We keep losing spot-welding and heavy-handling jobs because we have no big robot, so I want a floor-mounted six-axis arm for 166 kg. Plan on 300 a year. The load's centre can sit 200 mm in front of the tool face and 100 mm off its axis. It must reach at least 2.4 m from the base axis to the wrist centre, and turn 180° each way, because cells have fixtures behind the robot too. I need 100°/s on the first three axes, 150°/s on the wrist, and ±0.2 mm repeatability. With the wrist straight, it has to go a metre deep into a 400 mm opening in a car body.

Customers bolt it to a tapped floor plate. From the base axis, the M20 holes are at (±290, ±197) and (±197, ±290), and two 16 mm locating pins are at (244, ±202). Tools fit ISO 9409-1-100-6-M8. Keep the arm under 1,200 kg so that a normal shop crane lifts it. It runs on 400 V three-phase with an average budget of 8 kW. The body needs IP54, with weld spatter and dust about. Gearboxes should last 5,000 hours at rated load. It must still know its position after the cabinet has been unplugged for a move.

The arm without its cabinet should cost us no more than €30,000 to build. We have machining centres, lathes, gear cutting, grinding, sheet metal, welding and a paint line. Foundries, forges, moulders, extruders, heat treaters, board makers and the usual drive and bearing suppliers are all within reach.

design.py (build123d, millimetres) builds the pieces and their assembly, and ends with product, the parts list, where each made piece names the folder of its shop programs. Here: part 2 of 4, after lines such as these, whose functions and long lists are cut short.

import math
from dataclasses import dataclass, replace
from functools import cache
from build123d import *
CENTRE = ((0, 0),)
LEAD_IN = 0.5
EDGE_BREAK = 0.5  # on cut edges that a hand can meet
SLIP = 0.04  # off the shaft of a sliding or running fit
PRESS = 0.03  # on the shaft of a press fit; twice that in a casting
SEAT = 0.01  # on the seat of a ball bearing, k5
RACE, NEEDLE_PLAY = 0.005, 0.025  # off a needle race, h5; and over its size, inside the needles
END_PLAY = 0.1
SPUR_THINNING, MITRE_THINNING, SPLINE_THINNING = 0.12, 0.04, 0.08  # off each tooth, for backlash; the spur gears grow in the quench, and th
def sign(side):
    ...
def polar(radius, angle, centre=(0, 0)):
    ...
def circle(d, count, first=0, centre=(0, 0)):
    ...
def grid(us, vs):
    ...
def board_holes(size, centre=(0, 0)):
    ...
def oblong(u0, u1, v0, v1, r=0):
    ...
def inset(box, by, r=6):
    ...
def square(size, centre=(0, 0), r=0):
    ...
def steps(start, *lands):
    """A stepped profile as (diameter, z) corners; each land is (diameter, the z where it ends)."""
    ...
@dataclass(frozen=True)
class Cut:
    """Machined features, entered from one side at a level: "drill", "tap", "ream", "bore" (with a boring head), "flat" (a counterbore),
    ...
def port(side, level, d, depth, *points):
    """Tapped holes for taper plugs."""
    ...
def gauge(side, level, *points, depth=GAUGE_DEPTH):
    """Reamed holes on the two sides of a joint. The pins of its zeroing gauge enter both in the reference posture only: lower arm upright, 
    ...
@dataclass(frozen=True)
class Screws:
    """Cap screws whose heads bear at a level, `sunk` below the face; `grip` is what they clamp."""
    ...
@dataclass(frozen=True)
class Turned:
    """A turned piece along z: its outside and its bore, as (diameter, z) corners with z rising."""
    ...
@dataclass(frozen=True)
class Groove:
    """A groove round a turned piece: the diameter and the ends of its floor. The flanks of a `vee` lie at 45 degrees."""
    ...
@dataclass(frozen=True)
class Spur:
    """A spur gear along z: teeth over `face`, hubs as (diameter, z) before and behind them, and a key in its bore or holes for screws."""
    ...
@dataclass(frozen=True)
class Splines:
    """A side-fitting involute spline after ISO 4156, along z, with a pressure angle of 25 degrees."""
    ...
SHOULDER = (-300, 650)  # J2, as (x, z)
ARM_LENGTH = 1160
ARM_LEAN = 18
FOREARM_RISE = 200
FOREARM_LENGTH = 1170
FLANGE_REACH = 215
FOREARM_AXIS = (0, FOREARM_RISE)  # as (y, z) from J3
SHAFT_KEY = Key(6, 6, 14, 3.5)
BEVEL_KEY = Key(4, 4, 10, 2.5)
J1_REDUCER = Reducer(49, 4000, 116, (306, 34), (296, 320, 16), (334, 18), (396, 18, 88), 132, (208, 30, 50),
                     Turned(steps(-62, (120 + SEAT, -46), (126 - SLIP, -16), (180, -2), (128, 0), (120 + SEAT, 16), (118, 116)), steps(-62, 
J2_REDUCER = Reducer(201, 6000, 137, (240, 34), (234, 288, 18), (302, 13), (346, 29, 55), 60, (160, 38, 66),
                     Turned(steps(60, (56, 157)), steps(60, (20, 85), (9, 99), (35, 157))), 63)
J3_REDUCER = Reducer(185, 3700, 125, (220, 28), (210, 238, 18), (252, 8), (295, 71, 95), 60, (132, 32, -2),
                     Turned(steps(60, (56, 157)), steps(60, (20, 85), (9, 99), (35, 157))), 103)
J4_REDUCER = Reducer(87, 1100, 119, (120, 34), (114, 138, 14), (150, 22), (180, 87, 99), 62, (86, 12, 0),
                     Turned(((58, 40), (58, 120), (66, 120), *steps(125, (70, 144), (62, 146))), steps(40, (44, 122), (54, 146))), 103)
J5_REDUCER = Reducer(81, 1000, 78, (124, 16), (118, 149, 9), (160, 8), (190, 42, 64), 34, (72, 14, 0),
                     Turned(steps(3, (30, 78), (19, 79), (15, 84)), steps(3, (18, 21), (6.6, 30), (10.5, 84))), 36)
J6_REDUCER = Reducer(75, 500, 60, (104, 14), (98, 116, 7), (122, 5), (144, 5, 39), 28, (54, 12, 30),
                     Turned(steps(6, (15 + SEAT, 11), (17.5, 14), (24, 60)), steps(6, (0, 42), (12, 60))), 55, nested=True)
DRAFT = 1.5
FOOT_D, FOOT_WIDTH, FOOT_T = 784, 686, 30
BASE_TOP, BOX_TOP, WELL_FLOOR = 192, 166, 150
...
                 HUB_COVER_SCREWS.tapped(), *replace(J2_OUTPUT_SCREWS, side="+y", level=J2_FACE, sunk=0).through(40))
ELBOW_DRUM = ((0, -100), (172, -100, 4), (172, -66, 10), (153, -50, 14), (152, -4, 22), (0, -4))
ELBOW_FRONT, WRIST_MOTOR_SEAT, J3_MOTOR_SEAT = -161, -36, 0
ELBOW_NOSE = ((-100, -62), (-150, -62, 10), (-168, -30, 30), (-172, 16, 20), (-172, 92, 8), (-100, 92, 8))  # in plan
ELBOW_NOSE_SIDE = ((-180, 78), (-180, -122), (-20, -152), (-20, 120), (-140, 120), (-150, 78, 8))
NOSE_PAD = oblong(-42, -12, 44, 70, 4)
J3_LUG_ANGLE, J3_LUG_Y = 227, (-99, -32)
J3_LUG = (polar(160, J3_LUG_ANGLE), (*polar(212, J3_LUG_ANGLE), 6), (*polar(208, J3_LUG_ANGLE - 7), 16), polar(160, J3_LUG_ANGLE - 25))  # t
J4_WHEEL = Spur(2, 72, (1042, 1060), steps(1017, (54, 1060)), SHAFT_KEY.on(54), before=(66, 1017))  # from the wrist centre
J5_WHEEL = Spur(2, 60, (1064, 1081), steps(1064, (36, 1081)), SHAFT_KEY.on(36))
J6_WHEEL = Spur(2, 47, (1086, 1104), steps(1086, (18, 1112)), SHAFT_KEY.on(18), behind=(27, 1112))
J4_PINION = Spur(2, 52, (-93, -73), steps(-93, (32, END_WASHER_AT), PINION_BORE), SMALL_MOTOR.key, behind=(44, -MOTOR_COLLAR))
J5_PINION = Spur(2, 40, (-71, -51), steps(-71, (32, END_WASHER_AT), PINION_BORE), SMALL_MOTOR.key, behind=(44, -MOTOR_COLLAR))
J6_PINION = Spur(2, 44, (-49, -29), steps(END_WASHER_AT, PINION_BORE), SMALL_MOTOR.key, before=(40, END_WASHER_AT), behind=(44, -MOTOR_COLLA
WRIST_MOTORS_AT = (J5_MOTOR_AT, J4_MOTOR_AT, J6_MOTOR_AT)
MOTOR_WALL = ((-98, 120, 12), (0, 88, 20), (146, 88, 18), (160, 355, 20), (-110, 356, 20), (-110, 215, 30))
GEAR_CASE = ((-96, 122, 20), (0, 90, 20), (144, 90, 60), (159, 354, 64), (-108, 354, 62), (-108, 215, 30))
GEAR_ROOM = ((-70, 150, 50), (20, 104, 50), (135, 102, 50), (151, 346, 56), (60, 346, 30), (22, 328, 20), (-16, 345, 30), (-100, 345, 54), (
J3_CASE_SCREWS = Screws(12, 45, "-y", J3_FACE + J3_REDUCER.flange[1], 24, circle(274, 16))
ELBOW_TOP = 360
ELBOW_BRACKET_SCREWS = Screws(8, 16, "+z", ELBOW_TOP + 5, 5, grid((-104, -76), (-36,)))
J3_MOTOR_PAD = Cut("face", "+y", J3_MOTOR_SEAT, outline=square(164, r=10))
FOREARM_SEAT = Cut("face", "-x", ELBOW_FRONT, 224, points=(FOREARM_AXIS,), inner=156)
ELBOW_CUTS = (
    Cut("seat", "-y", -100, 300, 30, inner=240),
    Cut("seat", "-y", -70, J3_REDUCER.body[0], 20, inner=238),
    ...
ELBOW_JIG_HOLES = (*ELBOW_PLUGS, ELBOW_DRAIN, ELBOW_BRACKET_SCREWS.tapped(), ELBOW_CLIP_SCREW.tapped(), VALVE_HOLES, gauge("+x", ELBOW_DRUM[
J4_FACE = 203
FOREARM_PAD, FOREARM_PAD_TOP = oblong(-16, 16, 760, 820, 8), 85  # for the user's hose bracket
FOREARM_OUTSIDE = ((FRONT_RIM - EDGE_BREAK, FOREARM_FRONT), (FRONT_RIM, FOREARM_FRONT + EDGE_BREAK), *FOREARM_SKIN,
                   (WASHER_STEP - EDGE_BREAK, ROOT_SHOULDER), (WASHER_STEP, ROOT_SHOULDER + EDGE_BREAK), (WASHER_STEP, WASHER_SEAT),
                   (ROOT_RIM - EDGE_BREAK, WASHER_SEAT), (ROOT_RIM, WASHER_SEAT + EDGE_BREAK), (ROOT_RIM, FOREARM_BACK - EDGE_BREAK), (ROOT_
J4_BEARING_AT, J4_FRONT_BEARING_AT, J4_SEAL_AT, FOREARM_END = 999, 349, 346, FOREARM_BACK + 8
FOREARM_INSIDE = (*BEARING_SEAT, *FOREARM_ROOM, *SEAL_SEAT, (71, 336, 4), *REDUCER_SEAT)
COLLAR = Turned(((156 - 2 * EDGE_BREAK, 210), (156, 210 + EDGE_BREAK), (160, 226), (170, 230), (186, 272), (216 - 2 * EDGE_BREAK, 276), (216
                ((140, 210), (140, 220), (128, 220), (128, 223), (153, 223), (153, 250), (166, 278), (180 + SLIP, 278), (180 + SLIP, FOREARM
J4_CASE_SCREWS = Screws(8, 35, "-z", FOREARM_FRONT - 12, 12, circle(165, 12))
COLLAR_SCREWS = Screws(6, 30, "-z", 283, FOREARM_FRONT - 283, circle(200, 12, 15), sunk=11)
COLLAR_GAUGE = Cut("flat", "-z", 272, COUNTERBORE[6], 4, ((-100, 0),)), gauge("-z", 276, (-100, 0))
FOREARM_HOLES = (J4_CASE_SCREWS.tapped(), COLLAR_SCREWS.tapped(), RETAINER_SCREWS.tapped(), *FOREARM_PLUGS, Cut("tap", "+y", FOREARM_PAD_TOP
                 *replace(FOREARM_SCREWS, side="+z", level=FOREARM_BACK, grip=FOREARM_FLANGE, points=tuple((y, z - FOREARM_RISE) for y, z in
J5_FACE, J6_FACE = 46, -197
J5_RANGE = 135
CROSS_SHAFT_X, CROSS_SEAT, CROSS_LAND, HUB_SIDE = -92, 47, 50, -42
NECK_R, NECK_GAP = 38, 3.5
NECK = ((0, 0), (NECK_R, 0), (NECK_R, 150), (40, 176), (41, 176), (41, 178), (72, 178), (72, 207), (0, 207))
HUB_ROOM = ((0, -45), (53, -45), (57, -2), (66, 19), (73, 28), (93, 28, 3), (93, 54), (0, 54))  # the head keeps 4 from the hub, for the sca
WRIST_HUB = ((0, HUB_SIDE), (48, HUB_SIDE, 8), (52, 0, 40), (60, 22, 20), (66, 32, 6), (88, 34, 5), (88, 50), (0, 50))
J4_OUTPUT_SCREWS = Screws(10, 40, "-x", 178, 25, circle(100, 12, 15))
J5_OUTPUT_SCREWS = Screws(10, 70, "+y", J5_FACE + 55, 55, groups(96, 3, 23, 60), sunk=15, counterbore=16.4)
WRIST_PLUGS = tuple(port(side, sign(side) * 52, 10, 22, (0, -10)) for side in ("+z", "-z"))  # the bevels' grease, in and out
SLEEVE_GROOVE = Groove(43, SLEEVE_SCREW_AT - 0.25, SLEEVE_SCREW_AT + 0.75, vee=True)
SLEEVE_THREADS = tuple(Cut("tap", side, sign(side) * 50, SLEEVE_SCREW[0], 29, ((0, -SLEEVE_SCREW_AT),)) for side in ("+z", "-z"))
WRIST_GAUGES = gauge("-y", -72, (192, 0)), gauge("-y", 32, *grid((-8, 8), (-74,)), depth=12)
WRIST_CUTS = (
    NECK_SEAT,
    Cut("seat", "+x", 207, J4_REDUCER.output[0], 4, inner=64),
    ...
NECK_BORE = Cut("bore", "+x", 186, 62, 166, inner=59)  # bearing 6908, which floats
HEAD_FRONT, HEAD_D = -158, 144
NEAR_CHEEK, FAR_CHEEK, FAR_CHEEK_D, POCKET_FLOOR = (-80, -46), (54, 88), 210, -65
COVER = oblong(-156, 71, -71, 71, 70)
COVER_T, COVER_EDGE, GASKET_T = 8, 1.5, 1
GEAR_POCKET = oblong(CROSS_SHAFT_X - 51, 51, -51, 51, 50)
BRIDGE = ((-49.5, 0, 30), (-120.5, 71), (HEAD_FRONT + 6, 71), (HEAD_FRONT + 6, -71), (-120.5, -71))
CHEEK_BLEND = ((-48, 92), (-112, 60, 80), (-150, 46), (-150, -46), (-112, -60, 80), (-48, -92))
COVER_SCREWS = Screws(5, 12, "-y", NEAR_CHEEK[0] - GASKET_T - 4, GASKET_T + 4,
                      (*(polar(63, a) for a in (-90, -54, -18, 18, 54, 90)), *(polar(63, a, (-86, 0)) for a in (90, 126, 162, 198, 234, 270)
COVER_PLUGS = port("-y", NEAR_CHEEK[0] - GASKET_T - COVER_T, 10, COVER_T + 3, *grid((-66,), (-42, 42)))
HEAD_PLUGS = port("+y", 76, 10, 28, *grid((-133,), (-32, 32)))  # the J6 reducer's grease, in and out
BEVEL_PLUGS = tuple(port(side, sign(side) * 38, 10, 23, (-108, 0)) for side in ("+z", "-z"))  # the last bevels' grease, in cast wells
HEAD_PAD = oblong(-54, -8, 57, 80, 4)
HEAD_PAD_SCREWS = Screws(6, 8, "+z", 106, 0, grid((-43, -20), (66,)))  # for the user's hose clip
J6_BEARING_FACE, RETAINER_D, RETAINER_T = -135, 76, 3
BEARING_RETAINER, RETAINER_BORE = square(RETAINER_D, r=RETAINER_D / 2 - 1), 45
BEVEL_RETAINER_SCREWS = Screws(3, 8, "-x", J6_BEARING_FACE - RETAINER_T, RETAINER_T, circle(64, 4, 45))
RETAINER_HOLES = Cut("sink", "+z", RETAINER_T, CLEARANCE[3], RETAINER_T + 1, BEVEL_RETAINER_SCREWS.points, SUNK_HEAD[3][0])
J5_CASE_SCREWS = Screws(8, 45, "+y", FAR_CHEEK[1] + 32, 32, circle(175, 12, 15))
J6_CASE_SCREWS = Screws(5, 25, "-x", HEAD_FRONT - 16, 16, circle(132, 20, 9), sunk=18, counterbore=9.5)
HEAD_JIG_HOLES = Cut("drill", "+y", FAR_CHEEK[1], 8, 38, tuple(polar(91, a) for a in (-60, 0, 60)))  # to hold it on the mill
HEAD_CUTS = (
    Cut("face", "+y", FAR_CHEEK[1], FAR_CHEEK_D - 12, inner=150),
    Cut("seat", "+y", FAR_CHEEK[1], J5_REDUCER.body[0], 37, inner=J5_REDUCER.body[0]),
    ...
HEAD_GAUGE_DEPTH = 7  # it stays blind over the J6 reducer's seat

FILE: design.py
HEAD_HOLES = (HEAD_PLUGS, *BEVEL_PLUGS, BEVEL_RETAINER_SCREWS.tapped(), HEAD_PAD_SCREWS.tapped(), gauge("-z", -FAR_CHEEK_D / 2, (0, 68)), gauge("-z", -HEAD_D / 2, (-149, 0), depth=HEAD_GAUGE_DEPTH))

# ---------------------------------------------------------------- shafts and bevels, from the wrist centre
J5_SPLINES, J6_SPLINES = Splines(1, 29, (225, 242), (214, 246)), Splines(0.7, 19, (254, 270), (250, 272))  # the wrist plugs on here; the sockets' cones centre the long shafts
J4_SHAFT = Turned(steps(J4_FACE + 122, (54 + PRESS, J4_FRONT_BEARING_AT + 1), (55 + SEAT, J4_FRONT_BEARING_AT + 13), (60, J4_BEARING_AT), (55 + SEAT, FOREARM_END - 1), (54 + PRESS, 1060)),
                  steps(J4_FACE + 122, (44, 1044), (47, 1060)))
J5_SHAFT = Turned((*steps(211.5, (41, 1038)), (40.5, 1040), *steps(1040, (40 - RACE, 1061.5)), (38.4, 1064), *steps(1064, (36 + PRESS, 1081.5))),
                  ((36, 211.5), (36, 214), *steps(220, (J5_SPLINES.minor, 248), (25, 1065.5), (26, 1081.5))))
J6_SHAFT = Turned(steps(250, (22, 1062), (20 - RACE, 1086), (18 + PRESS, 1112), (17 + SEAT, 1122)), ((17, 250), *steps(254, (J6_SPLINES.minor, 274), (0, 1122))))
J4_SHAFT_KEYS = (SHAFT_KEY.on(54, 337), SHAFT_KEY.on(54, 1034))
J5_SHAFT_KEY, J6_SHAFT_KEY = SHAFT_KEY.on(36, 1073), SHAFT_KEY.on(18, 1098)
LARGE_MITRE = (2.5, 23, 9, 30, (40, 46))  # module, teeth, face width, bore, hub (diameter, end); z from the apex
SMALL_MITRE = (2.5, 17, 10, 12, (26, 27.5))  # 7.8 N m rated and 19.6 at peak, at 3250 rpm
MITRE_SEAT = 30 + 2 * SEAT  # it swells the large mitre's hub to k5
J5_BEVEL_SHAFT = Turned((*steps(32 + END_PLAY, (MITRE_SEAT, 46), (38, 176), (42, 186), (35 + SEAT, 203), (35, 212), (26, J5_SPLINES.shaft[0]), (J5_SPLINES.major, 240)), (27, 242)),
                        steps(32 + END_PLAY, (21, 45), (17, 226), (21, 242)))
# A washer and a circlip behind the J5 bevel shaft keep the J6 bevel from sliding into its mate.
BEVEL_WASHER, CIRCLIP_T = (15, 25, 1), 1
CIRCLIP_AT = J5_SPLINES.shaft[1] + BEVEL_WASHER[2]
CIRCLIP_GROOVE = Groove(14.3, CIRCLIP_AT - 0.1, CIRCLIP_AT + CIRCLIP_T)  # DIN 471, 15 x 1
J6_BEVEL_SHAFT = Turned((*steps(15, (12 + PRESS, 28), (15 - RACE, CIRCLIP_GROOVE.end + 1.2)), *steps(247.5, (11.4, J6_SPLINES.shaft[0]), (J6_SPLINES.major, 267)), (10, 270)))
J5_INPUT_SHAFT = Turned(steps(30, (MITRE_SEAT, 46), (33, 49), (18 + PRESS, 65)))
CROSS_SHAFT = Turned(steps(15, (12 + PRESS, 28), (15 + SEAT, 65.5), (14 + 2 * SEAT, 79)))
DRAW_THREAD = Cut("tap", "+z", 79, 6, 14)  # a stud and nut draw the cross gear on, so that no force goes through bearings or mitres
J6_INPUT_SHAFT = Turned(steps(15, (12 + PRESS, 28), (20 + SEAT, 43), (26, 45), (12 + PRESS, 61)))
LARGE_MITRE_KEY, SMALL_MITRE_KEY = BEVEL_KEY.on(30, 39), BEVEL_KEY.on(12, 22)
J5_INPUT_KEY, CROSS_KEY, J6_INPUT_KEY = SHAFT_KEY.on(18, 56.5), BEVEL_KEY.on(14, 72), BEVEL_KEY.on(12, 53)
LOCKNUT_THREAD = (35, 1.5, 203, 212)  # for a KM7 locknut, DIN 981
CROSS_GEAR = Spur(2, 46, (67.5, 79.5), steps(66, (14, 79.5)), CROSS_KEY, before=(19, 66))
J5_INPUT_SCREW = Screws(6, 20, "+z", 76, 11, CENTRE)
INPUT_GEAR_SCREW = Screws(8, 30, "-z", 85, 15, CENTRE)  # into the J2 and J3 motor shafts
# Pressing the sleeve in closes its first bore to a sliding fit on the bearing.
CROSS_SLEEVE = Turned((*steps(28, (CROSS_SEAT + 2 * PRESS, -HUB_SIDE), (CROSS_LAND, 52)), (47, 54), *steps(54, (40 + SEAT, 66))), steps(28, (28 + SLIP, 35), (25, 59), (28 + SEAT, 66)))
CROSS_SPACER = Turned(steps(35, (19, 59)), steps(35, (15.2, 59)))
J5_CAP = Turned(((190, 110), (190, 120), (160, 120), (152, 135)), steps(110, (160 + SLIP, 117), (144, 125), (24 - PRESS, 130), (21, 131.5), (0, 135)))
J5_CAP_PLUGS = port("+z", 135, 10, 13, *circle(110, 2, 90))
J5_CAP_HOLES = (*replace(J5_CASE_SCREWS, side="+z").through(10), J5_CAP_PLUGS)

# ---------------------------------------------------------------- tool flange, ISO 9409-1-100-6-M8; z = 0 is its face
TOOL_FLANGE = Turned(steps(-20, (132, -8), (125, 0)), steps(-20, (J6_REDUCER.output[0], -18), (0, -6), (63, 0)))
FLANGE_SCREWS = Screws(10, 20, "+z", -10.5, 7.5, circle(83, 6, 30), sunk=10.5, counterbore=17)
FLANGE_DOWEL, TOOL_PIN_ANGLE = (10, 24), 44
FLANGE_DOWELS = Cut("ream", "+z", 0, FLANGE_DOWEL[0], 20.5, (polar(41.5, 114), polar(41.5, 234)))  # they clock the flange to the carrier, and carry its torque
CARRIER_DOWELS = replace(FLANGE_DOWELS, level=-18, depth=FLANGE_DOWEL[1] / 2)
DOWEL_SLOT = tuple(Vector(FLANGE_DOWELS.points[1]) + (Vector(FLANGE_DOWELS.points[1]) - FLANGE_DOWELS.points[0]).normalized() * s for s in (-0.5, 0.5))  # the second hole takes up the error of their pitch
FLANGE_FLAT = Cut("face", "-y", -64.5, outline=oblong(-16, 16, -24, -4))
FLANGE_HOLES = (*FLANGE_SCREWS.through(10), Cut("tap", "+z", 0, 8, 12, circle(100, 6, TOOL_PIN_ANGLE + 30)), Cut("ream", "+z", 0, 8, 10, circle(100, 1, TOOL_PIN_ANGLE)),
                FLANGE_DOWELS, FLANGE_FLAT, gauge("-y", FLANGE_FLAT.level, (0, -13.5), depth=8))

# ---------------------------------------------------------------- balancer
GAS_BODY, GAS_ROD, GAS_STUD = (118, 200, 600), 50, (24, 28)  # the body's diameter and its ends from the pivot; the studs' thread and length
GAS_BORE, GAS_FORCE = 102, (27, 33)  # kN extended, and with J2 fully forward
EYE_NECK, EYE_BORE = 82, 62
EYE = ((-60, -60, 59), (24, -60, 50), (EYE_NECK, -30, 4), (EYE_NECK, 30, 4), (24, 60, 50), (-60, 60, 59))  # its flanks clear the arm's mouth with J2 on its stop
EYE_THREAD = Cut("tap", "+x", EYE_NECK, GAS_STUD[0], GAS_STUD[1] + 5)
# The pins slide in. The cap's screws draw each against its nut or head, and so clamp sleeve, inner ring and inner cheek.
LOWER_PIN_THREAD = (*LOCKNUT_THREAD[:2], -136, -124)
LOWER_PIN = Turned(steps(LOWER_PIN_THREAD[2], (LOWER_PIN_THREAD[0], -120), (PIN_D - SLIP, 0)))
UPPER_PIN = Turned(steps(PIVOT_FACE - PIVOT_BACK, (PIN_HEAD[0], PIVOT_FACE - PIVOT_BACK + PIN_HEAD[1]), (PIN_D - SLIP, 0)))
LOWER_SLEEVE, UPPER_SLEEVE = (Turned(steps(face - ROD_PLANE + EYE_RING / 2, (SLEEVE_D - SLIP, 0.5)), steps(face - ROD_PLANE + EYE_RING / 2, (PIN_D, 0.5))) for face in (PIN_FACE, PIVOT_FACE))
PIN_CAP = Turned(steps(0.5, (64, 8.5)))
CAP_SCREWS = Screws(6, 12, "+z", 3.5, 3.5, circle(24, 4, 45), sunk=5)
STOP_ROD = Turned(steps(-STOP_LUGS[1], (STOP_ROD_D - SLIP, STOP_LUGS[0]), (STOP_ROD_END + 2 * PRESS, STOP_LUGS[1])))
J2_STOP_PIN = Turned(steps(-24, (STOP_SHANK + 2 * PRESS, STOP_BOSS)))
J3_STOP_PIN = Turned(steps(J3_STOP_SEAT - J3_STOP_DEPTH, (STOP_SHANK + 2 * PRESS, -82), (STOP_PIN_D, -34)))
BUFFER = (32, 14, 10, 12)  # diameter, height, stud, stud's length


# ---------------------------------------------------------------- sheet metal
@dataclass(frozen=True)
class Bent:
    """A strip with square bends across x: outside lengths of its legs, and the way of each bend (1 up, -1 down)."""
    t: float
    radius: float
    legs: tuple
    ways: tuple

    @property
    def k(self):
        return 0.38 if self.radius <= self.t else 0.43

    @property
    def allowance(self):
        return math.pi / 2 * (self.radius + self.k * self.t)

    def flat(self, leg, along):
        """Where a place on a leg lies in the blank."""
        return sum(self.legs[:leg]) + along - leg * (2 * (self.radius + self.t) - self.allowance)

    @property
    def length(self):
        return self.flat(len(self.ways), self.legs[-1])

    @property
    def lines(self):
        return [self.flat(k, leg - self.radius - self.t) + self.allowance / 2 for k, leg in enumerate(self.legs[:-1])]


FRONT_LID_SHEET = Bent(LID_T, 3, (FRONT_LID[1] - FRONT_LID[0], BOX_TOP + LID_T - FRONT_LID[4]), (-1,))
REAR_LID_SHEET = Bent(LID_T, 3, (REAR_LID[0] - REAR_LID[1], BOX_TOP + LID_T - REAR_LID[4]), (-1,))
LID_CORNER = 4
# Heavy-duty bulkhead housings of unlike sizes, so that neither lead fits the other's socket: place, and the span of the screws
POWER_INLET, SIGNAL_INLET = (TRUNK_AT, 130), ((85, TRUNK_AT[1]), 70)  # sizes 24 B and 6 B
INLETS = POWER_INLET, SIGNAL_INLET
SOCKET_SCREWS = Screws(4, 16, "+x", PLATE_SCREWS.level + 5, 5 + LID_T, tuple(p for (y, z), span in INLETS for p in grid((y - span / 2, y + span / 2), (z - 16, z + 16))))
SLEEVE_ACROSS, TIGHT_SLEEVE_ACROSS = 68, 34
CLAMP_SHEET, CLAMP_WIDTH = Bent(3, 6, (32, SLEEVE_ACROSS + 3, SLEEVE_ACROSS + 6, SLEEVE_ACROSS + 3, 32), (1, -1, -1, 1)), 56
FIN_SHEET, FIN_TOE = Bent(5, 5, (80, 243), (1,)), -56
FIN_FOOT = (160, 236)
FIN_OUTLINE = ((236, 392, 4), (362, 392, 10), (372, 440, 60), (330, 540, 200), (255, 615, 40), (200, 615, 14), (168, 520, 150), (160, 420))  # as (x, z)
FIN_HOLES = ((262, 585), (288, 562), (300, 528), (322, 520), (335, 484), (348, 446), (212, 415))
FIN_SCREWS = Screws(8, 20, "+z", J1_MOTOR_SEAT + FIN_SHEET.t, FIN_SHEET.t, grid((176, 220), (-42,)))
FIN_FACE, FIN_CLAMP_AT, FIN_CLAMP_ANGLE = FIN_TOE + FIN_SHEET.legs[0] - FIN_SHEET.t, (240, 490), 28
FIN_CLAMP_SCREWS = Screws(8, 20, "-y", FIN_FACE - 3, 3 + FIN_SHEET.t, circle(CLAMP_SPAN, 2, FIN_CLAMP_ANGLE, FIN_CLAMP_AT))
FIN_PAD = oblong(FIN_FOOT[0] - 2, FIN_FOOT[1] + 2, FIN_TOE - 2, FIN_FACE, 10)
TURRET_CUTS += (Cut("face", "+z", J1_MOTOR_SEAT, outline=FIN_PAD), FIN_SCREWS.tapped())
ELBOW_SHEET, ELBOW_BRACKET_TOE = Bent(5, 5, (144, 110), (-1,)), -20
ELBOW_BRACKET = ((-166, 330, 6), (-204, 290, 8), (-188, 262, 8), (-116, 268, 20), (-58, 314, 8), (-66, 346, 4), (-94, 346, 2))  # its side, as (x, z)
ELBOW_CLAMP_FACE, ELBOW_CLAMP_AT, ELBOW_CLAMP_ANGLE = ELBOW_BRACKET_TOE - ELBOW_SHEET.legs[0], (-130, 302), 20
ELBOW_CLAMP_SCREWS = Screws(8, 20, "-y", ELBOW_CLAMP_FACE - 3, 3 + ELBOW_SHEET.t, circle(CLAMP_SPAN, 2, ELBOW_CLAMP_ANGLE, ELBOW_CLAMP_AT))


# ---------------------------------------------------------------- features
def spot(axis, at, level):
    u, v = at[:2]
    return Vector({"x": (level, u, v), "y": (u, level, v), "z": (u, v, level)}[axis[-1]])


def way(side):
    return spot(side, (0, 0), sign(side))


def frame(side, level=0, at=(0, 0), turn=0):
    """A plane whose z points to that side, and whose x lies at an angle across the axis."""
    return Plane(spot(side, at, level), spot(side, polar(1, turn), 0), way(side))


def outline(corners):
    with BuildSketch() as sketch:
        with BuildLine():
            Polyline([c[:2] for c in corners], close=True)
        make_face()
        for u, v, radius in (c for c in corners if len(c) > 2 and c[2]):
            fillet(sketch.vertices().sort_by_distance((u, v, 0))[0], radius)
    return sketch.sketch.face()


def slab(axis, corners, start, end, edge=0, taper=0, mode=Mode.ADD):
    """An outline extruded along an axis, with rounded edges or with draft."""
    plane = {"x": Plane.YZ.offset(start), "y": Plane.XZ.offset(-start), "z": Plane.XY.offset(start)}[axis]
    with BuildPart(mode=Mode.PRIVATE) as block:
        extrude(plane * outline(corners), abs(end - start), dir=spot(axis, (0, 0), math.copysign(1, end - start)), taper=taper)
        if edge:
            ends = block.faces().sort_by(Axis((0, 0, 0), way("+" + axis)))
            fillet(ends[0].edges() + ends[-1].edges(), edge)
    if mode != Mode.PRIVATE:
        add(block.part, mode=mode)
    return block.part


def spun(axis, corners, at=(0, 0), mode=Mode.ADD):
    """A half section of (radius, level) corners, revolved about an axis."""
    with BuildPart(mode=Mode.PRIVATE) as ring:
        revolve(Plane.XZ * outline(corners), Axis.Z)
    solid = frame("+" + axis, 0, at).location * ring.part
    if mode != Mode.PRIVATE:
        add(solid, mode=mode)
    return solid


def disc(axis, d, start, end, points=CENTRE, mode=Mode.ADD):
    with Locations(*(frame("+" + axis, (start + end) / 2, at) for at in points)):
        Cylinder(d / 2, abs(end - start), mode=mode)


def blend(part, radius):
    """A fillet along the seam that the last feature made."""
    fillet(part.edges(Select.NEW), radius)


def faced(casting, cuts):
    """The faces of a casting that these cuts level."""
    return [face for side, level in sorted({(c.side, c.level) for c in cuts if c.kind == "face"}) for face in casting.faces().filter_by(GeomType.PLANE)
            if face.normal_at().dot(way(side)) > 0.9999 and abs(face.center().dot(way(side)) - sign(side) * level) < 0.01]


def break_edges(casting, *cuts):
    chamfer([edge for face in faced(casting, cuts) for edge in face.outer_wire().edges()], EDGE_BREAK)


def machine(*cuts):
    tools = []
    for cut in (c for c in cuts if c.kind != "face"):
        r, (drill, deep) = cut.d / 2, cut.drill
        if cut.kind in ("bore", "flat", "seat"):
            section = [(0, 0), *([(r + cut.lead, 0)] if cut.lead else []), (r, -cut.lead), (r, -cut.depth), (0, -cut.depth)]
        elif cut.kind == "mouth":
            section = [(0, 5), (r + EDGE_BREAK + 5, 5), (r, -EDGE_BREAK), (0, -EDGE_BREAK)]
        elif cut.kind == "sink":
            section = [(0, 0), (cut.inner / 2, 0), (r, r - cut.inner / 2), (r, -cut.depth), (0, -cut.depth)]
        else:
            core = [(drill / 2, -cut.depth), (drill / 2, -deep)] if cut.kind == "tap" else []
            mouth = [(0, 1), (r + EDGE_BREAK + 1, 1), (r, -EDGE_BREAK)] if cut.broken else [(0, 0), (r, 0)]
            section = [*mouth, (r, -cut.depth), *core, (0, -deep - drill / 2 * math.tan(math.radians(31)))]
        tool = spun("z", section, mode=Mode.PRIVATE)
        tools += [place(cut.side, cut.level, at) * tool for at in cut.points]
    if tools:
        add(tools, mode=Mode.SUBTRACT)


def keyseat(*keys):
    for key in keys:
        with BuildSketch(Plane.YZ.offset(key.floor)) as seat:
            with Locations((0, key.middle)):
                SlotOverall(key.length, key.width, rotation=90)
        extrude(seat.sketch, key.height, mode=Mode.SUBTRACT)


def keyway(key, start, end):
    slab("z", oblong(0, key.roof, -key.width / 2, key.width / 2), start, end, mode=Mode.SUBTRACT)


def hexagon(across):
    return circle(across / math.cos(math.radians(30)), 6)


def hexagon_socket(across, start, end):
    slab("z", hexagon(across), start, end, mode=Mode.SUBTRACT)


def folded(blank, sheet):
    """The blank, bent along each of its lines."""
    half, place = sheet.allowance / 2, Location()
    starts, ends = [-1, *(x + half for x in sheet.lines)], [*(x - half for x in sheet.lines), sheet.length + 1]
    with BuildPart() as piece:
        for start, end, turn in zip(starts, ends, (*sheet.ways, 0)):
            leg = (blank & outline(oblong(start, end, -500, 500))).face()
            add(place * Solid.extrude(leg, (0, 0, sheet.t)))
            if turn:
                hinge = Pos(end, 0, sheet.t + sheet.radius if turn > 0 else -sheet.radius)
                edge = Face.extrude(leg.edges().sort_by(Axis.X)[-1], (0, 0, sheet.t))
                add(place * Solid.revolve(edge, 90, Axis(hinge.position, (0, -turn, 0))))
                place *= hinge * Rot(0, -90 * turn, 0) * hinge.inverse() * Pos(-sheet.allowance, 0, 0)
    return piece.part


def blank_of(corners, *holes):
    """A flat blank; each set of holes is (diameter, places)."""
    with BuildSketch() as blank:
        add(outline(corners))
        for d, points in holes:
            with Locations(*points):
                Circle(d / 2, mode=Mode.SUBTRACT)
    return blank.sketch


def place(side, level=0, at=(0, 0), turn=0):
    return frame(side, level, at, turn).location


def seen(cuts, link, unit):
    """Holes given in a link's frame, in the frame of a unit whose z lies along them."""
    into = unit.inverse() * link
    for cut in cuts:
        spots = [(into * Pos(spot(cut.side, at, cut.level))).position for at in cut.points]
        up = Plane(into * place(cut.side)).z_dir.Z > 0
        yield replace(cut, side="+z" if up else "-z", level=round(spots[0].Z, 6), points=tuple((p.X, p.Y) for p in spots))


# ---------------------------------------------------------------- where the links and drives stand
FLOOR = Location()
ARM = Pos(spot("y", SHOULDER, 0)) * Rot(0, ARM_LEAN - 90, 0)
ELBOW = Pos(spot("y", polar(ARM_LENGTH, 90 - ARM_LEAN, SHOULDER), 0))
WRIST = ELBOW * Pos(-FOREARM_LENGTH, 0, FOREARM_RISE)
FOREARM = WRIST * place("+x")
FLANGE = WRIST * place("-x", -FLANGE_REACH, turn=90)
REDUCERS = {  # the unit, its place, and the links and holes of its case and its carrier
    1: (J1_REDUCER, place("-z", J1_FACE), (FLOOR, J1_CASE_SCREWS.through()), (FLOOR, [J1_OUTPUT_SCREWS.tapped()])),
    2: (J2_REDUCER, place("+y", J2_FACE, SHOULDER), (FLOOR, J2_CASE_SCREWS.through()), (ARM, [J2_OUTPUT_SCREWS.tapped()])),
    3: (J3_REDUCER, ELBOW * place("+y", J3_FACE), (ELBOW, J3_CASE_SCREWS.through()), (ARM, [J3_OUTPUT_SCREWS.tapped()])),
    4: (J4_REDUCER, FOREARM * Pos(0, 0, J4_FACE), (FOREARM, J4_CASE_SCREWS.through()), (WRIST, [J4_OUTPUT_SCREWS.tapped()])),
    5: (J5_REDUCER, WRIST * place("+y", J5_FACE), (WRIST, J5_CASE_SCREWS.through()), (WRIST, J5_OUTPUT_SCREWS.through())),
    6: (J6_REDUCER, FOREARM * Pos(0, 0, J6_FACE), (WRIST, J6_CASE_SCREWS.through()), (FLANGE, [FLANGE_SCREWS.tapped(), CARRIER_DOWELS]))}


# ---------------------------------------------------------------- castings
def foot():
    with BuildPart() as plate:
        with BuildSketch():
            Circle(FOOT_D / 2)
            Rectangle(FOOT_D, FOOT_WIDTH, mode=Mode.INTERSECT)
        extrude(amount=FOOT_T, taper=DRAFT)
        fillet(plate.edges().group_by(Axis.Z)[-1], 4)
        spun("z", DRUM_ROOT)
    return plate.part


def bay_plan(margin, beyond):
    """The front bay from above: three sides set in, and the open end carried `beyond` its lid."""
    return inset((FRONT_BAY[0] - beyond - margin, *FRONT_BAY[1:]), margin)


def bay_rim(margin, under, over):
    """A layer along the two legs of the front lid, from `under` their inner faces to `over` them."""
    mouth, back, near, far = FRONT_BAY
    start, low, inner, outer = back - margin, BAY_SILL + margin, mouth + under, mouth - over
    section = ((start, BOX_TOP - under), (inner, BOX_TOP - under), (inner, low), (outer, low), (outer, BOX_TOP + over, 3 + over), (start, BOX_TOP + over))
    return slab("y", section, near + margin, far - margin, mode=Mode.PRIVATE)

@cache
def base_casting():
    with BuildPart() as base:
        spun("z", DRUM)
        for box, top in ((FRONT_BOX, BOX_TOP), (REAR_DUCT, BOX_TOP - 4)):
            slab("z", oblong(*box, 8), 0, top, taper=DRAFT)
            fillet(base.edges(Select.NEW).filter_by_position(Axis.Z, 1, top - 6), 14)
        for s in (-1, 1):
            slab("z", oblong(*STOP_PILLAR[:2], *sorted(s * y for y in STOP_PILLAR[2:]), 12), 0, STOP_LUG_TOP, taper=DRAFT)
            fillet(base.edges(Select.NEW).filter_by_position(Axis.Z, 1, STOP_LUG_TOP - 1), STOP_ROOT)
        slab("z", oblong(*REAR_BOX, 8), 0, BOX_TOP, taper=DRAFT)
        slab("x", oblong(*CONNECTOR_PLATE, 6), REAR_WALL, PLATE_SEAT)
        add(foot())
        for s in (-1, 1):
            floor, lean = REAR_BOX[3] - BOX_SEAM[2], BOX_TOP * math.tan(math.radians(DRAFT))
            slab("x", ((s * floor, 0), (s * (floor + 9), 0), (s * (floor + 9), BOX_TOP), (s * (floor - lean), BOX_TOP)), *BOX_SEAM[:2], mode=Mode.SUBTRACT)
        spun("z", DRUM_ROOM, mode=Mode.SUBTRACT)
        spun("z", GREASE_WELL, mode=Mode.SUBTRACT)
        disc("z", 108, 120, WELL_FLOOR + 5, mode=Mode.SUBTRACT)
        for room, mouth in ((bay_plan(0, -TAPE_ROOM - LEDGE_T), bay_plan(BAY_LEDGE, 10)), (oblong(REAR_BAY[0], REAR_WALL, *REAR_BAY[2:], 6), inset(REAR_BAY, BAY_LEDGE))):
            slab("z", room, BAY_FLOOR, BOX_TOP - TAPE_ROOM - LEDGE_T, mode=Mode.SUBTRACT)
            slab("z", mouth, BAY_SILL + BAY_LEDGE, BOX_TOP + 10, mode=Mode.SUBTRACT)
        add(bay_rim(0, TAPE_ROOM, 5), mode=Mode.SUBTRACT)
        slab("z", inset(REAR_BAY, 0), BOX_TOP - TAPE_ROOM, BOX_TOP + 10, mode=Mode.SUBTRACT)
        slab("x", inset(PLATE_REBATE, 0), PLATE_SEAT - TAPE_ROOM, PLATE_SEAT + 10, mode=Mode.SUBTRACT)
        slab("x", inset(PLATE_REBATE, BAY_LEDGE), REAR_WALL - 2, PLATE_SEAT, mode=Mode.SUBTRACT)
        slab("x", oblong(*CABLE_DUCT, 16), 100, REAR_BAY[0] + 2, mode=Mode.SUBTRACT)
        slab("x", oblong(*LEAD_DUCT, 16), FRONT_BAY[1] - 2, -150, mode=Mode.SUBTRACT)
        slab("z", oblong(*TRAY_X, *TRAY_Y, 8), 10, TRAY_SEAT)
        disc("z", 20, 20, BOARD_POST, EARTH_SCREW.points)
        disc("z", 12, 20, BOARD_POST, BOARD_SCREWS.points)
        blend(base, 3)
    return base.part


def make_base():
    with BuildPart() as base:
        add(base_casting())
        break_edges(base, BASE_SOLE, *BASE_CUTS)
        machine(*BASE_CUTS, *BASE_JIG_HOLES)
    return base.part


def cheek_web():
    with BuildPart() as web:
        slab("y", CHEEK_WEB, INNER_CHEEK[1] - 8, HOUSING_Y[0] + 26, edge=6)
        slab("y", WEB_TROUGH, INNER_CHEEK[1] - 1, HOUSING_Y[0] + 6, edge=WEB_ROOT, mode=Mode.SUBTRACT)
    return web.part


@cache
def turret_casting():
    near, far = HOUSING_Y
    with BuildPart() as turret:
        spun("z", TURRET_DOME)
        slab("y", PEDESTAL, near + 5, far - 4, edge=12)
        blend(turret, 6)
        slab("z", FORK_LUG, *FORK_LUG_Z, edge=4)
        blend(turret, 10)
        for side, cheek, radius in ((CHEEK, OUTER_CHEEK, 6), (DEEP_CHEEK, INNER_CHEEK, 4)):
            slab("y", side, *cheek, edge=6)
            blend(turret, radius)
        slab("y", SHELF, OUTER_CHEEK[1] - 8, INNER_CHEEK[0] + 8)
        add(cheek_web())
        slab("y", CHEEK_RIB, OUTER_CHEEK[0] - 4, OUTER_CHEEK[0] + 8, edge=3)
        slab("z", SKIRT_PAD, 286, 314, edge=4)
        spun("z", TURRET_UNDERSIDE, mode=Mode.SUBTRACT)
        add([Rot(0, 0, angle) * slab("y", DOME_RIB, -17, 17, mode=Mode.PRIVATE) for angle in DOME_RIB_ANGLES])
        slab("y", STOP_LUG, near + 3, 104, edge=8)
        slab("y", GUSSET, near + 2, near + 28, edge=6)
        slab("y", PEDESTAL_ROOM, near + 28, far + 20, edge=7, mode=Mode.SUBTRACT)
        disc("y", 68, near + 20, STOP_BOSS, J2_STOPS)
        disc("y", 16, CLIP_BOSS - 20, CLIP_BOSS, MOTOR_CLIP_SCREW.points)
        spun("y", ((0, near), (HOUSING_D / 2 - 6, near, 4), (HOUSING_D / 2, near + 40, 60), (HOUSING_D / 2, far, 20), (0, far)), SHOULDER)
        slab("y", J2_MOTOR_PAD, far - 5, J2_MOTOR_SEAT)
        blend(turret, 3)
        slab("z", TURRET_CUTS[2].outline, 345, J1_MOTOR_SEAT)
        slab("z", FIN_PAD, 350, J1_MOTOR_SEAT)
        disc("z", 128, 276, 350, (J1_MOTOR_AT,))
        slab("z", DOG_PAD, DOG_SEAT, 326)
        disc("y", 70, OUTER_CHEEK[0] - 2, OUTER_CHEEK[0] + 6, (PIN_AT,))
        disc("y", EYE_SEAT_D, EYE_SEAT, INNER_CHEEK[0] + 6, (PIN_AT,))
        spun("y", J2_ROOM, SHOULDER, Mode.SUBTRACT)
        spun("z", ((0, 270), (122, 270), (121, 326, 3), (68, 326), (68, 344), (0, 344)), mode=Mode.SUBTRACT)  # the centre gear's room
        disc("z", 100, 290, J1_MOTOR_SEAT + 5, (J1_MOTOR_AT,), Mode.SUBTRACT)
    return turret.part


def make_turret():
    with BuildPart() as turret:
        add(turret_casting())
        break_edges(turret, *TURRET_CUTS)
        machine(*TURRET_CUTS, *TURRET_JIG_HOLES)
    return turret.part


def arm_section(row, wall=0):
    """The lower arm's outline at one row, or the room inside it: two splines that meet on the parting."""
    x, inner, outer, rear, front, deep, wide, inner_wall = row
    inner, outer, deep, wide, tight = inner - inner_wall * bool(wall), outer + wall, deep - wall, wide - wall, 58 - wall
    halves = []
    for end, s in ((front - wall, 1), (rear + wall, -1)):
        poles = ((inner, 0), (inner - CROWN / 2, end - s * tight), (inner - CROWN, end - s * tight * 0.4), (inner - tight * 0.4, end), (inner - tight, end),
                 (outer + deep, end), (outer + deep * 0.4, end), (outer + CROWN * 1.5, end - s * wide * 0.4), (outer + CROWN / 2, end - s * wide), (outer, 0))
        knots = [0] * 3 + list(range(len(poles) - 2)) + [len(poles) - 3] * 3
        halves.append(Edge.make_bspline([(x, y, z) for y, z in poles], knots, 3))
    return Face(Wire(halves))


def arm_room():
    with BuildPart() as room:
        loft([arm_section(row, ARM_WALL) for row in ARM_ROWS])
        split(bisect_by=Plane.YZ.offset(ARM_ROOM_END), keep=Keep.BOTTOM)
    return room.part


@cache
def arm_casting():
    top = (ARM_LENGTH, 0)
    with BuildPart() as arm:
        loft([arm_section(row) for row in ARM_ROWS])
        slab("y", REAR_LUG, -186, -130, edge=8)
        blend(arm, 10)
        for (x, z, y), root in ((LOWER_CLAMP, 6), (UPPER_CLAMP, 4)):
            slab("y", oblong(x - 30, x + 30, z - 70, z + 70, 12), y, y + 50)
            blend(arm, root)
        add(arm_room(), mode=Mode.SUBTRACT)
        slab("y", MOUTH, -400, MOUTH_END, edge=50, mode=Mode.SUBTRACT)
        slab("y", HUB_WAIST, -300, 50, mode=Mode.SUBTRACT)
        slab("y", WINDOW, -300, -200, mode=Mode.SUBTRACT)
        spun("y", HUB)
        disc("y", 30, HUB_FACE - 2, -16, HUB_BOSSES)
        spun("y", HUB_DISH, mode=Mode.SUBTRACT)
        spun("y", ((0, BOSS_Y[0]), (BOSS_D / 2, BOSS_Y[0], 3), (BOSS_D / 2, -225, 60), (BOSS_D / 2 - 22, BOSS_Y[1]), (0, BOSS_Y[1])), top)
        spun("y", SCOOP, SCOOP_AT, Mode.SUBTRACT)
        slab("z", SCOOP_LIP, 110, 170, mode=Mode.SUBTRACT)
        spun("y", ((0, -100), (131, -100), (130, J3_FACE + 5, 3), (60, J3_FACE + 5), (55, J3_FACE - 10, 5), (0, J3_FACE - 10)), top, Mode.SUBTRACT)
        spun("y", ((0, 20), (66, 20), (62, -10, 10), (0, -10)), mode=Mode.SUBTRACT)
        slab("y", GUIDE_LUG, GUIDE_FACE, GUIDE_FACE + 26, edge=4)
        blend(arm, 6)
        spun("y", ((0, PIVOT_FACE), (38, PIVOT_FACE), (46, -268), (38, -250), (0, -250)), PIVOT_AT)
        disc("y", 72, J3_STOP_SEAT - J3_STOP_DEPTH - 10, J3_STOP_SEAT, (J3_STOP,))
        disc("y", 128, ROD_PLANE, ROD_PLANE + 27, (PIVOT_AT,), Mode.SUBTRACT)  # room for the balancer's eye
        spun("y", ((0, PIVOT_BACK), (34, PIVOT_BACK, 5), (42, -114), (EYE_SEAT_D / 2, -121), (EYE_SEAT_D / 2, EYE_SEAT), (0, EYE_SEAT)), PIVOT_AT)
    return arm.part


def make_lower_arm():
    with BuildPart() as arm:
        add(arm_casting())
        break_edges(arm, *ARM_CUTS)
        slab("y", oblong(*MOTOR_RELIEF, 10), MOTOR_RELIEF_FLOOR, PIVOT_BACK, mode=Mode.SUBTRACT)
        machine(*ARM_CUTS, PIN_HEAD_SEAT, J2_SCREW_SEATS, *ARM_JIG_HOLES)
    return arm.part


def elbow_nose():
    with BuildPart() as nose:
        slab("z", ELBOW_NOSE, -160, 130)
        slab("y", ELBOW_NOSE_SIDE, -70, 100, mode=Mode.INTERSECT)
        slab("x", NOSE_PAD, -171, -150, edge=2)
        slab("x", oblong(4, 80, -112, 66, 12), -158, -90, mode=Mode.SUBTRACT)
    return nose.part


@cache
def elbow_casting():
    with BuildPart() as elbow:
        slab("x", GEAR_CASE, -144, -44, edge=16)
        spun("x", ((0, ELBOW_FRONT), (112, ELBOW_FRONT), (112, -135, 20), (104, -100, 60), (96, -64), (0, -64)), FOREARM_AXIS)
        blend(elbow, 16)
        add(elbow_nose())
        spun("y", ELBOW_DRUM)
        slab("y", J3_LUG, *J3_LUG_Y, edge=3)
        slab("x", MOTOR_WALL, -64, WRIST_MOTOR_SEAT - 3, edge=5)
        for at in WRIST_MOTORS_AT:
            slab("x", square(126, at, 12), WRIST_MOTOR_SEAT - 14, WRIST_MOTOR_SEAT)
        slab("y", square(184, r=10), -4, 200, mode=Mode.SUBTRACT)  # room for the J3 motor
        slab("y", J3_MOTOR_PAD.outline, -10, J3_MOTOR_SEAT)
        slab("z", oblong(-116, -46, -46, 76, 8), 346, ELBOW_TOP)
        blend(elbow, 3)
        disc("y", 310, -130, ELBOW_DRUM[0][1], mode=Mode.SUBTRACT)  # the reducer's way in
        spun("y", ((0, -110), (120, -110), (120, -28, 8), (0, -28)), mode=Mode.SUBTRACT)
        slab("x", GEAR_ROOM, -133, -58, edge=4, mode=Mode.SUBTRACT)
        slab("z", oblong(-136, -66, -46, -26, 4), 337, 350)  # keeps the bracket's screws out of the grease
        spun("x", ((0, -170), (79, -170), (79, -102, 4), (0, -102)), FOREARM_AXIS, Mode.SUBTRACT)
    return elbow.part


def make_elbow_housing():
    with BuildPart() as elbow:
        add(elbow_casting())
        break_edges(elbow, FOREARM_SEAT)
        machine(*ELBOW_CUTS, *ELBOW_JIG_HOLES)
    return elbow.part


def forearm_pad():
    return slab("y", FOREARM_PAD, 68, FOREARM_PAD_TOP, mode=Mode.PRIVATE)


def make_forearm():
    with BuildPart() as forearm:
        spun("z", FOREARM_OUTSIDE + FOREARM_INSIDE)
        add(forearm_pad())
        machine(*FOREARM_HOLES)
    return forearm.part


def make_collar():
    with BuildPart() as collar:
        spun("z", COLLAR.corners())
        machine(*COLLAR_SCREWS.through(), *COLLAR_GAUGE)
    return collar.part


@cache
def wrist_casting():
    with BuildPart() as wrist:
        add(Rot(0, 180, 0) * spun("y", WRIST_HUB, mode=Mode.PRIVATE))
        spun("x", NECK)
        blend(wrist, 5)
        spun("y", ((0, -28), (34, -28, 4), (34, 33), (0, 33)), mode=Mode.SUBTRACT)  # the bevels' room
        spun("x", ((0, 20), (29.5, 20), (29.5, 50), (31.5, 54), (31.5, 176), (29.5, 180), (29.5, 210), (0, 210)), mode=Mode.SUBTRACT)
    return wrist.part


def make_wrist_body():
    with BuildPart() as wrist:
        add(wrist_casting())
        machine(*WRIST_CUTS, NECK_BORE, *WRIST_PLUGS, *WRIST_GAUGES, *SLEEVE_THREADS)
    return wrist.part


@cache
def head_casting():
    with BuildPart() as head:
        slab("x", oblong(-66, 70, -70, 70, 52), HEAD_FRONT + 8, -50)
        slab("y", BRIDGE, -80, 80, mode=Mode.INTERSECT)
        spun("x", ((0, HEAD_FRONT), (HEAD_D / 2, HEAD_FRONT), (HEAD_D / 2, -140, 6), (66, -130), (0, -130)))
        spun("y", HUB_ROOM, mode=Mode.SUBTRACT)
        with Locations(*(Rot(0, 90 + s * J5_RANGE, 0) for s in (-1, 1))):  # room for the neck at each end of J5's travel
            Cylinder(NECK_R + NECK_GAP, NECK[3][1], align=(Align.CENTER, Align.CENTER, Align.MIN), mode=Mode.SUBTRACT)
        slab("y", COVER, *NEAR_CHEEK)
        slab("y", CHEEK_BLEND, FAR_CHEEK[0] + 1, 76, edge=6)
        spun("y", ((0, FAR_CHEEK[0]), (FAR_CHEEK_D / 2, FAR_CHEEK[0], 5), (FAR_CHEEK_D / 2, FAR_CHEEK[1] - 2, 4), (FAR_CHEEK_D / 2 - 6, FAR_CHEEK[1]), (0, FAR_CHEEK[1])))
        blend(head, 10)
        slab("z", HEAD_PAD, 85, HEAD_PAD_SCREWS.level)
        slab("y", GEAR_POCKET, -90, POCKET_FLOOR, mode=Mode.SUBTRACT)
        for plug in BEVEL_PLUGS:
            disc("z", 22, plug.level, plug.at(-40), plug.points, Mode.SUBTRACT)
    return head.part


def make_head():
    with BuildPart() as head:
        add(head_casting())
        machine(*HEAD_CUTS, HEAD_JIG_HOLES, *HEAD_HOLES)
    return head.part


# ---------------------------------------------------------------- turned and milled pieces
def turned(profile, holes=(), keys=(), end=None, socket=None, groove=None):
    with BuildPart() as piece:
        spun("z", profile.corners())
        machine(*holes)
        keyseat(*keys)
        if end:
            root, *side = flank(end.module, end.teeth, SPLINE_THINNING, end.angle, (-1.25, -0.7, 0.1, 1))
            cut_teeth(side, end.teeth, *end.shaft, root)
        if socket:
            slab("z", spline_socket(socket), *socket.socket, mode=Mode.SUBTRACT)
        if groove:
            spun("z", groove.corners(), mode=Mode.SUBTRACT)
    return piece.part


def make_cable_pipe():
    return turned(CABLE_PIPE, PIPE_SCREWS.through())


def make_cable_guide():
    with BuildPart() as guide:
        spun("z", CABLE_GUIDE)
        machine(*GUIDE_HOLES)
    return guide.part


def make_stop_rod():
    return turned(STOP_ROD)


def make_j2_stop_pin():
    return turned(J2_STOP_PIN)


def make_j3_stop_pin():
    return turned(J3_STOP_PIN)


def make_lower_pin():
    return turned(LOWER_PIN, [CAP_SCREWS.tapped()])


def make_upper_pin():
    return turned(UPPER_PIN, [CAP_SCREWS.tapped()])


def make_lower_pin_sleeve():
    return turned(LOWER_SLEEVE)


def make_upper_pin_sleeve():
    return turned(UPPER_SLEEVE)


def make_pin_cap():
    return turned(PIN_CAP, CAP_SCREWS.through())


def make_j4_shaft():
    return turned(J4_SHAFT, keys=J4_SHAFT_KEYS)


def make_j5_shaft():
    return turned(J5_SHAFT, keys=[J5_SHAFT_KEY], socket=J5_SPLINES)


def make_j6_shaft():
    return turned(J6_SHAFT, keys=[J6_SHAFT_KEY], socket=J6_SPLINES)


def make_j5_bevel_shaft():
    return turned(J5_BEVEL_SHAFT, keys=[LARGE_MITRE_KEY], end=J5_SPLINES)


def make_j6_bevel_shaft():
    return turned(J6_BEVEL_SHAFT, keys=[SMALL_MITRE_KEY], end=J6_SPLINES, groove=CIRCLIP_GROOVE)


def make_j5_input_shaft():
    return turned(J5_INPUT_SHAFT, [J5_INPUT_SCREW.tapped()], [LARGE_MITRE_KEY, J5_INPUT_KEY])


def make_cross_shaft():
    return turned(CROSS_SHAFT, [DRAW_THREAD], [SMALL_MITRE_KEY, CROSS_KEY])


def make_j6_input_shaft():
    return turned(J6_INPUT_SHAFT, keys=[SMALL_MITRE_KEY, J6_INPUT_KEY])


def make_cross_sleeve():
    return turned(CROSS_SLEEVE, groove=SLEEVE_GROOVE)


def make_cross_spacer():
    return turned(CROSS_SPACER)


def make_j5_cap():
    return turned(J5_CAP, J5_CAP_HOLES)

def make_tool_flange():
    with BuildPart() as flange:
        spun("z", TOOL_FLANGE.corners())
        slab("y", FLANGE_FLAT.outline, FLANGE_FLAT.level, FLANGE_FLAT.at(-5), mode=Mode.SUBTRACT)
        machine(*FLANGE_HOLES)
        with BuildSketch() as slot:
            SlotArc(Edge.make_line(*DOWEL_SLOT), FLANGE_DOWELS.d)
        extrude(slot.sketch, FLANGE_DOWELS.depth, dir=(0, 0, -1), mode=Mode.SUBTRACT)
    return flange.part


def make_balancer_eye():
    with BuildPart() as eye:
        slab("z", EYE, -EYE_WIDTH / 2, EYE_WIDTH / 2)
        Hole((EYE_BORE - PRESS) / 2)
        ends = eye.faces().sort_by(Axis.Z)
        chamfer(ends[0].edges() + ends[-1].edges(), LEAD_IN)
        machine(EYE_THREAD)
    return eye.part


def make_stop_dog():
    with BuildPart() as dog:
        slab("z", DOG, DOG_SCREWS.level - DOG_SCREWS.sunk, DOG_SEAT)
        slab("z", DOG_NOSE, DOG_TIP, DOG_SEAT)
        machine(*DOG_HOLES)
    return dog.part


def make_stop_slider():
    with BuildPart() as slider:
        slab("z", SLIDER, -SLIDER_WIDTH / 2, SLIDER_WIDTH / 2)
        machine(SLIDER_BORE)
    return slider.part


def make_side_cover():
    inside = NEAR_CHEEK[0] - GASKET_T
    with BuildPart() as cover:
        slab("y", COVER, inside - COVER_T, inside)
        chamfer(cover.faces().sort_by(Axis.Y)[0].edges(), COVER_EDGE)
        machine(*COVER_SCREWS.through(), COVER_PLUGS)
    return cover.part


# ---------------------------------------------------------------- gears
def flank(module, teeth, backlash, angle=20, rises=(-1.25, 0, 1)):
    """Points (radius, half angle) up one involute flank, so many modules above the pitch circle."""
    pitch = module * teeth / 2
    base = pitch * math.cos(math.radians(angle))

    def rolled(r):
        pressure = math.acos(min(base / r, 1))
        return math.tan(pressure) - pressure

    half = (math.pi * module / 2 - backlash) / (2 * pitch) + rolled(pitch)
    return [(r, math.degrees(half - rolled(r))) for r in (pitch + rise * module for rise in rises)]


def cut_teeth(side, teeth, start, end, root):
    """The gaps between flanks that are arcs, and run on straight to the root."""
    step = 360 / teeth
    near, far = [polar(r, a) for r, a in side], [polar(r, step - a) for r, a in side]
    with BuildSketch(Plane.XY.offset(start)) as gaps:
        with BuildSketch(mode=Mode.PRIVATE) as gap:
            with BuildLine():
                ThreePointArc(*near)
                Polyline(near[-1], polar(side[-1][0] + 1, step / 2), far[-1])
                ThreePointArc(*far)
                Polyline(far[0], polar(root[0], step - root[1]), polar(*root), near[0])
            make_face()
        with PolarLocations(0, teeth):
            add(gap.sketch)
    extrude(gaps.sketch, end - start, dir=(0, 0, 1), mode=Mode.SUBTRACT)


def spline_socket(splines):
    """The broach's outline."""
    side = flank(splines.module, splines.teeth, 0, splines.angle, (-0.65, -0.1, 0.5, 1.2))
    return [polar(r, 360 * k / splines.teeth + s * a) for k in range(splines.teeth) for s in (-1, 1) for r, a in side[::-s]]


def spur_gear(gear):
    root, *side = flank(gear.module, gear.teeth, SPUR_THINNING, rises=(-1.25, -0.7, 0.1, 1))
    with BuildPart() as wheel:
        spun("z", gear.blank.corners())
        machine(*gear.holes)
        if gear.key:
            keyway(gear.key, gear.bore[0][1], gear.bore[-1][1])
        cut_teeth(side, gear.teeth, *gear.face, root)
    return wheel.part


def make_j1_wheel():
    return spur_gear(J1_WHEEL)


def make_j1_pinion():
    return spur_gear(J1_PINION)


def make_j4_wheel():
    return spur_gear(J4_WHEEL)


def make_j4_pinion():
    return spur_gear(J4_PINION)


def make_j5_wheel():
    return spur_gear(J5_WHEEL)


def make_j5_pinion():
    return spur_gear(J5_PINION)


def make_j6_wheel():
    return spur_gear(J6_WHEEL)


def make_j6_pinion():
    return spur_gear(J6_PINION)


def make_cross_gear():
    return spur_gear(CROSS_GEAR)


def mitre_gear(module, teeth, width, bore, hub, dished=False):
    """A bought straight mitre gear, its teeth drawn on the back cone. A smaller one can nest in a dished face."""
    pitch, lean = module * teeth / 2, math.sqrt(0.5)
    cone = pitch / lean
    toe, step = 1 - width / cone, 360 * lean / teeth

    def on_cone(r, angle, part):
        up, across = polar(r, angle)
        return Vector(pitch + (up - cone) * lean, across, pitch - (up - cone) * lean) * part

    side = [(r, step / 2 - a) for r, a in flank(module, teeth / lean, MITRE_THINNING)]
    side.append((side[-1][0] + module / 2, side[-1][1] * 1.2))
    rim = [on_cone(cone + rise * module, 0, part) for rise, part in ((-1.6, toe), (1, toe), (1, 1), (-2, 1))]
    with BuildPart() as gear:
        spun("z", ((bore / 2, rim[0].Z + (rim[0].X - bore / 2) * dished), *((p.X, p.Z) for p in rim), (hub[0] / 2 + 2, rim[-1].Z), (hub[0] / 2 + 2, pitch + 5.25), (hub[0] / 2, pitch + 5.25), (hub[0] / 2, hub[1]), (bore / 2, hub[1])))
        gap = Solid.make_loft([Wire.make_polygon([on_cone(r, s * a, part) for s, run in ((1, side), (-1, side[::-1])) for r, a in run]) for part in (toe - 0.05, 1.05)], True)
        with PolarLocations(0, teeth, 180 / teeth):
            add(gap, mode=Mode.SUBTRACT)
        keyway(BEVEL_KEY.on(bore), 0, hub[1])
    return gear.part


# ---------------------------------------------------------------- sheet metal
def front_lid_blank():
    holes = [(FRONT_LID[1] - x, -y) for x, y in FRONT_LID_SCREWS.points]
    return blank_of(oblong(0, FRONT_LID_SHEET.length, -FRONT_LID[3], -FRONT_LID[2], LID_CORNER), (7, holes))


def make_front_lid():
    return folded(front_lid_blank(), FRONT_LID_SHEET)


def rear_lid_blank():
    return blank_of(oblong(0, REAR_LID_SHEET.length, *REAR_LID[2:4], LID_CORNER), (7, [(x - REAR_LID[1], y) for x, y in REAR_LID_SCREWS.points]))


def make_rear_lid():
    with BuildPart() as lid:
        add(folded(rear_lid_blank(), REAR_LID_SHEET))
        chamfer(lid.faces().sort_by(Axis.X)[0].edges().sort_by(Axis.Z)[-1], EDGE_BREAK)  # runs on round the whole outer rim
    return lid.part


def connector_plate_blank():
    with BuildSketch() as blank:
        add(blank_of(oblong(*CONNECTOR_PLATE, 6), (7, PLATE_SCREWS.points), (5, SOCKET_SCREWS.points)))
        for at, span in INLETS:
            with Locations(at):
                RectangleRounded(span - 22, 35, 2, mode=Mode.SUBTRACT)
    return blank.sketch


def make_connector_plate():
    with BuildPart() as plate:
        extrude(connector_plate_blank(), LID_T, dir=(0, 0, 1))
    return plate.part


def turret_bracket_blank():
    def flat(x, z, *radius):
        return FIN_SHEET.flat(1, z - J1_MOTOR_SEAT), -x, *radius

    corners = ((0, -FIN_FOOT[0], 6), (0, -FIN_FOOT[1], 6), *(flat(*c) for c in FIN_OUTLINE))
    return blank_of(corners, (9, [(y - FIN_TOE, -x) for x, y in FIN_SCREWS.points] + [flat(*p) for p in FIN_CLAMP_SCREWS.points]), (7, [flat(*p) for p in FIN_HOLES]))


def make_turret_bracket():
    return folded(turret_bracket_blank(), FIN_SHEET)


def elbow_bracket_blank():
    side, holes = ([(ELBOW_SHEET.flat(1, ELBOW_TOP + ELBOW_SHEET.t - z), x, *r) for x, z, *r in points] for points in (ELBOW_BRACKET, ELBOW_CLAMP_SCREWS.points))
    (front, _), (rear, _), knee = *ELBOW_BRACKET_SCREWS.points, ELBOW_SHEET.legs[0] - 30
    return blank_of(((0, front - 16, 6), (knee, side[0][1], 30), *side, (knee, side[-1][1], 30), (40, rear + 16, 30), (0, rear + 16, 6)),
                    (9, holes + [(ELBOW_BRACKET_TOE - y, x) for x, y in ELBOW_BRACKET_SCREWS.points]))


def make_elbow_bracket():
    return folded(elbow_bracket_blank(), ELBOW_SHEET)


def clamp_reach(sheet):
    """From a clamp's middle to the end of its foot."""
    return sheet.legs[0] + sheet.legs[2] / 2 - sheet.t


def clamp_blank(sheet, width, span):
    margin = clamp_reach(sheet) - span / 2
    return blank_of(oblong(0, sheet.length, -width / 2, width / 2, 6), (9, grid((margin, sheet.length - margin), (0,))))


def make_harness_clamp():
    return folded(clamp_blank(CLAMP_SHEET, CLAMP_WIDTH, CLAMP_SPAN), CLAMP_SHEET)


def harness_tray_blank():
    return blank_of(oblong(*TRAY_X, *TRAY_Y, 8), (10, TRAY_SCREWS.points))


def make_harness_tray():
    with BuildPart() as tray:
        extrude(harness_tray_blank(), TRAY_T, dir=(0, 0, 1))
        machine(*TRAY_THREADS)
    return tray.part


def clamp_plate_blank():
    return blank_of(CLAMP_PLATE, (9, circle(CLAMP_SPAN, 2, 90)))


def make_clamp_plate():
    with BuildPart() as plate:
        extrude(clamp_plate_blank(), CLAMP_PLATE_T, dir=(0, 0, 1))
    return plate.part


def base_cover_blank():
    return blank_of(square(BASE_COVER_D - 2, r=BASE_COVER_D / 2 - 2), (5.5, BASE_COVER_SCREWS.points), (10, CENTRE))  # drains what comes down the cable pipe


def make_base_cover():
    with BuildPart() as cover:
        extrude(base_cover_blank(), BASE_COVER_T, dir=(0, 0, 1))
    return cover.part


def hub_cover_blank():
    return blank_of(HUB_COVER, (5.5, HUB_COVER_SCREWS.points))


def make_hub_cover():
    with BuildPart() as cover:
        extrude(hub_cover_blank(), HUB_COVER_T, dir=(0, 0, 1))
    return cover.part


def bearing_retainer_blank():
    return blank_of(BEARING_RETAINER, (RETAINER_BORE, CENTRE))


def make_bearing_retainer():
    with BuildPart() as retainer:
        extrude(bearing_retainer_blank(), RETAINER_T, dir=(0, 0, 1))
        machine(RETAINER_HOLES)
    return retainer.part


def cover_gasket_blank():
    with BuildSketch() as blank:
        add(blank_of(COVER, (5.5, COVER_SCREWS.points)))
        add(outline(GEAR_POCKET), mode=Mode.SUBTRACT)
    return blank.sketch


def make_cover_gasket():
    with BuildPart() as gasket:
        extrude(cover_gasket_blank(), GASKET_T, dir=(0, 0, 1))
    return gasket.part


def bare_board(size, pegs=()):
    with BuildPart() as board:
        with BuildSketch():
            Rectangle(*size)
            with Locations(*board_holes(size)):
                Circle(1.6, mode=Mode.SUBTRACT)
        extrude(amount=BOARD_T)
        if pegs:
            disc("z", 2.4, 0, BOARD_T, pegs, Mode.SUBTRACT)
    return board.part


def make_battery_board():
    return bare_board(BATTERY_BOARD, [(x + u, y + v) for x, y in CELLS_AT for u, v in HOLDER_PEGS])


def make_encoder_board():
    return bare_board(ENCODER_BOARD)


# ---------------------------------------------------------------- bought reducers
@cache
def ring(bore, outside, start, end):
    with BuildPart() as part:
        disc("z", outside, start, end)
        disc("z", bore, start, end, mode=Mode.SUBTRACT)
    return part.part


def crank_spots(unit):
    return circle(unit.cranks[0], 3, unit.cranks[2])
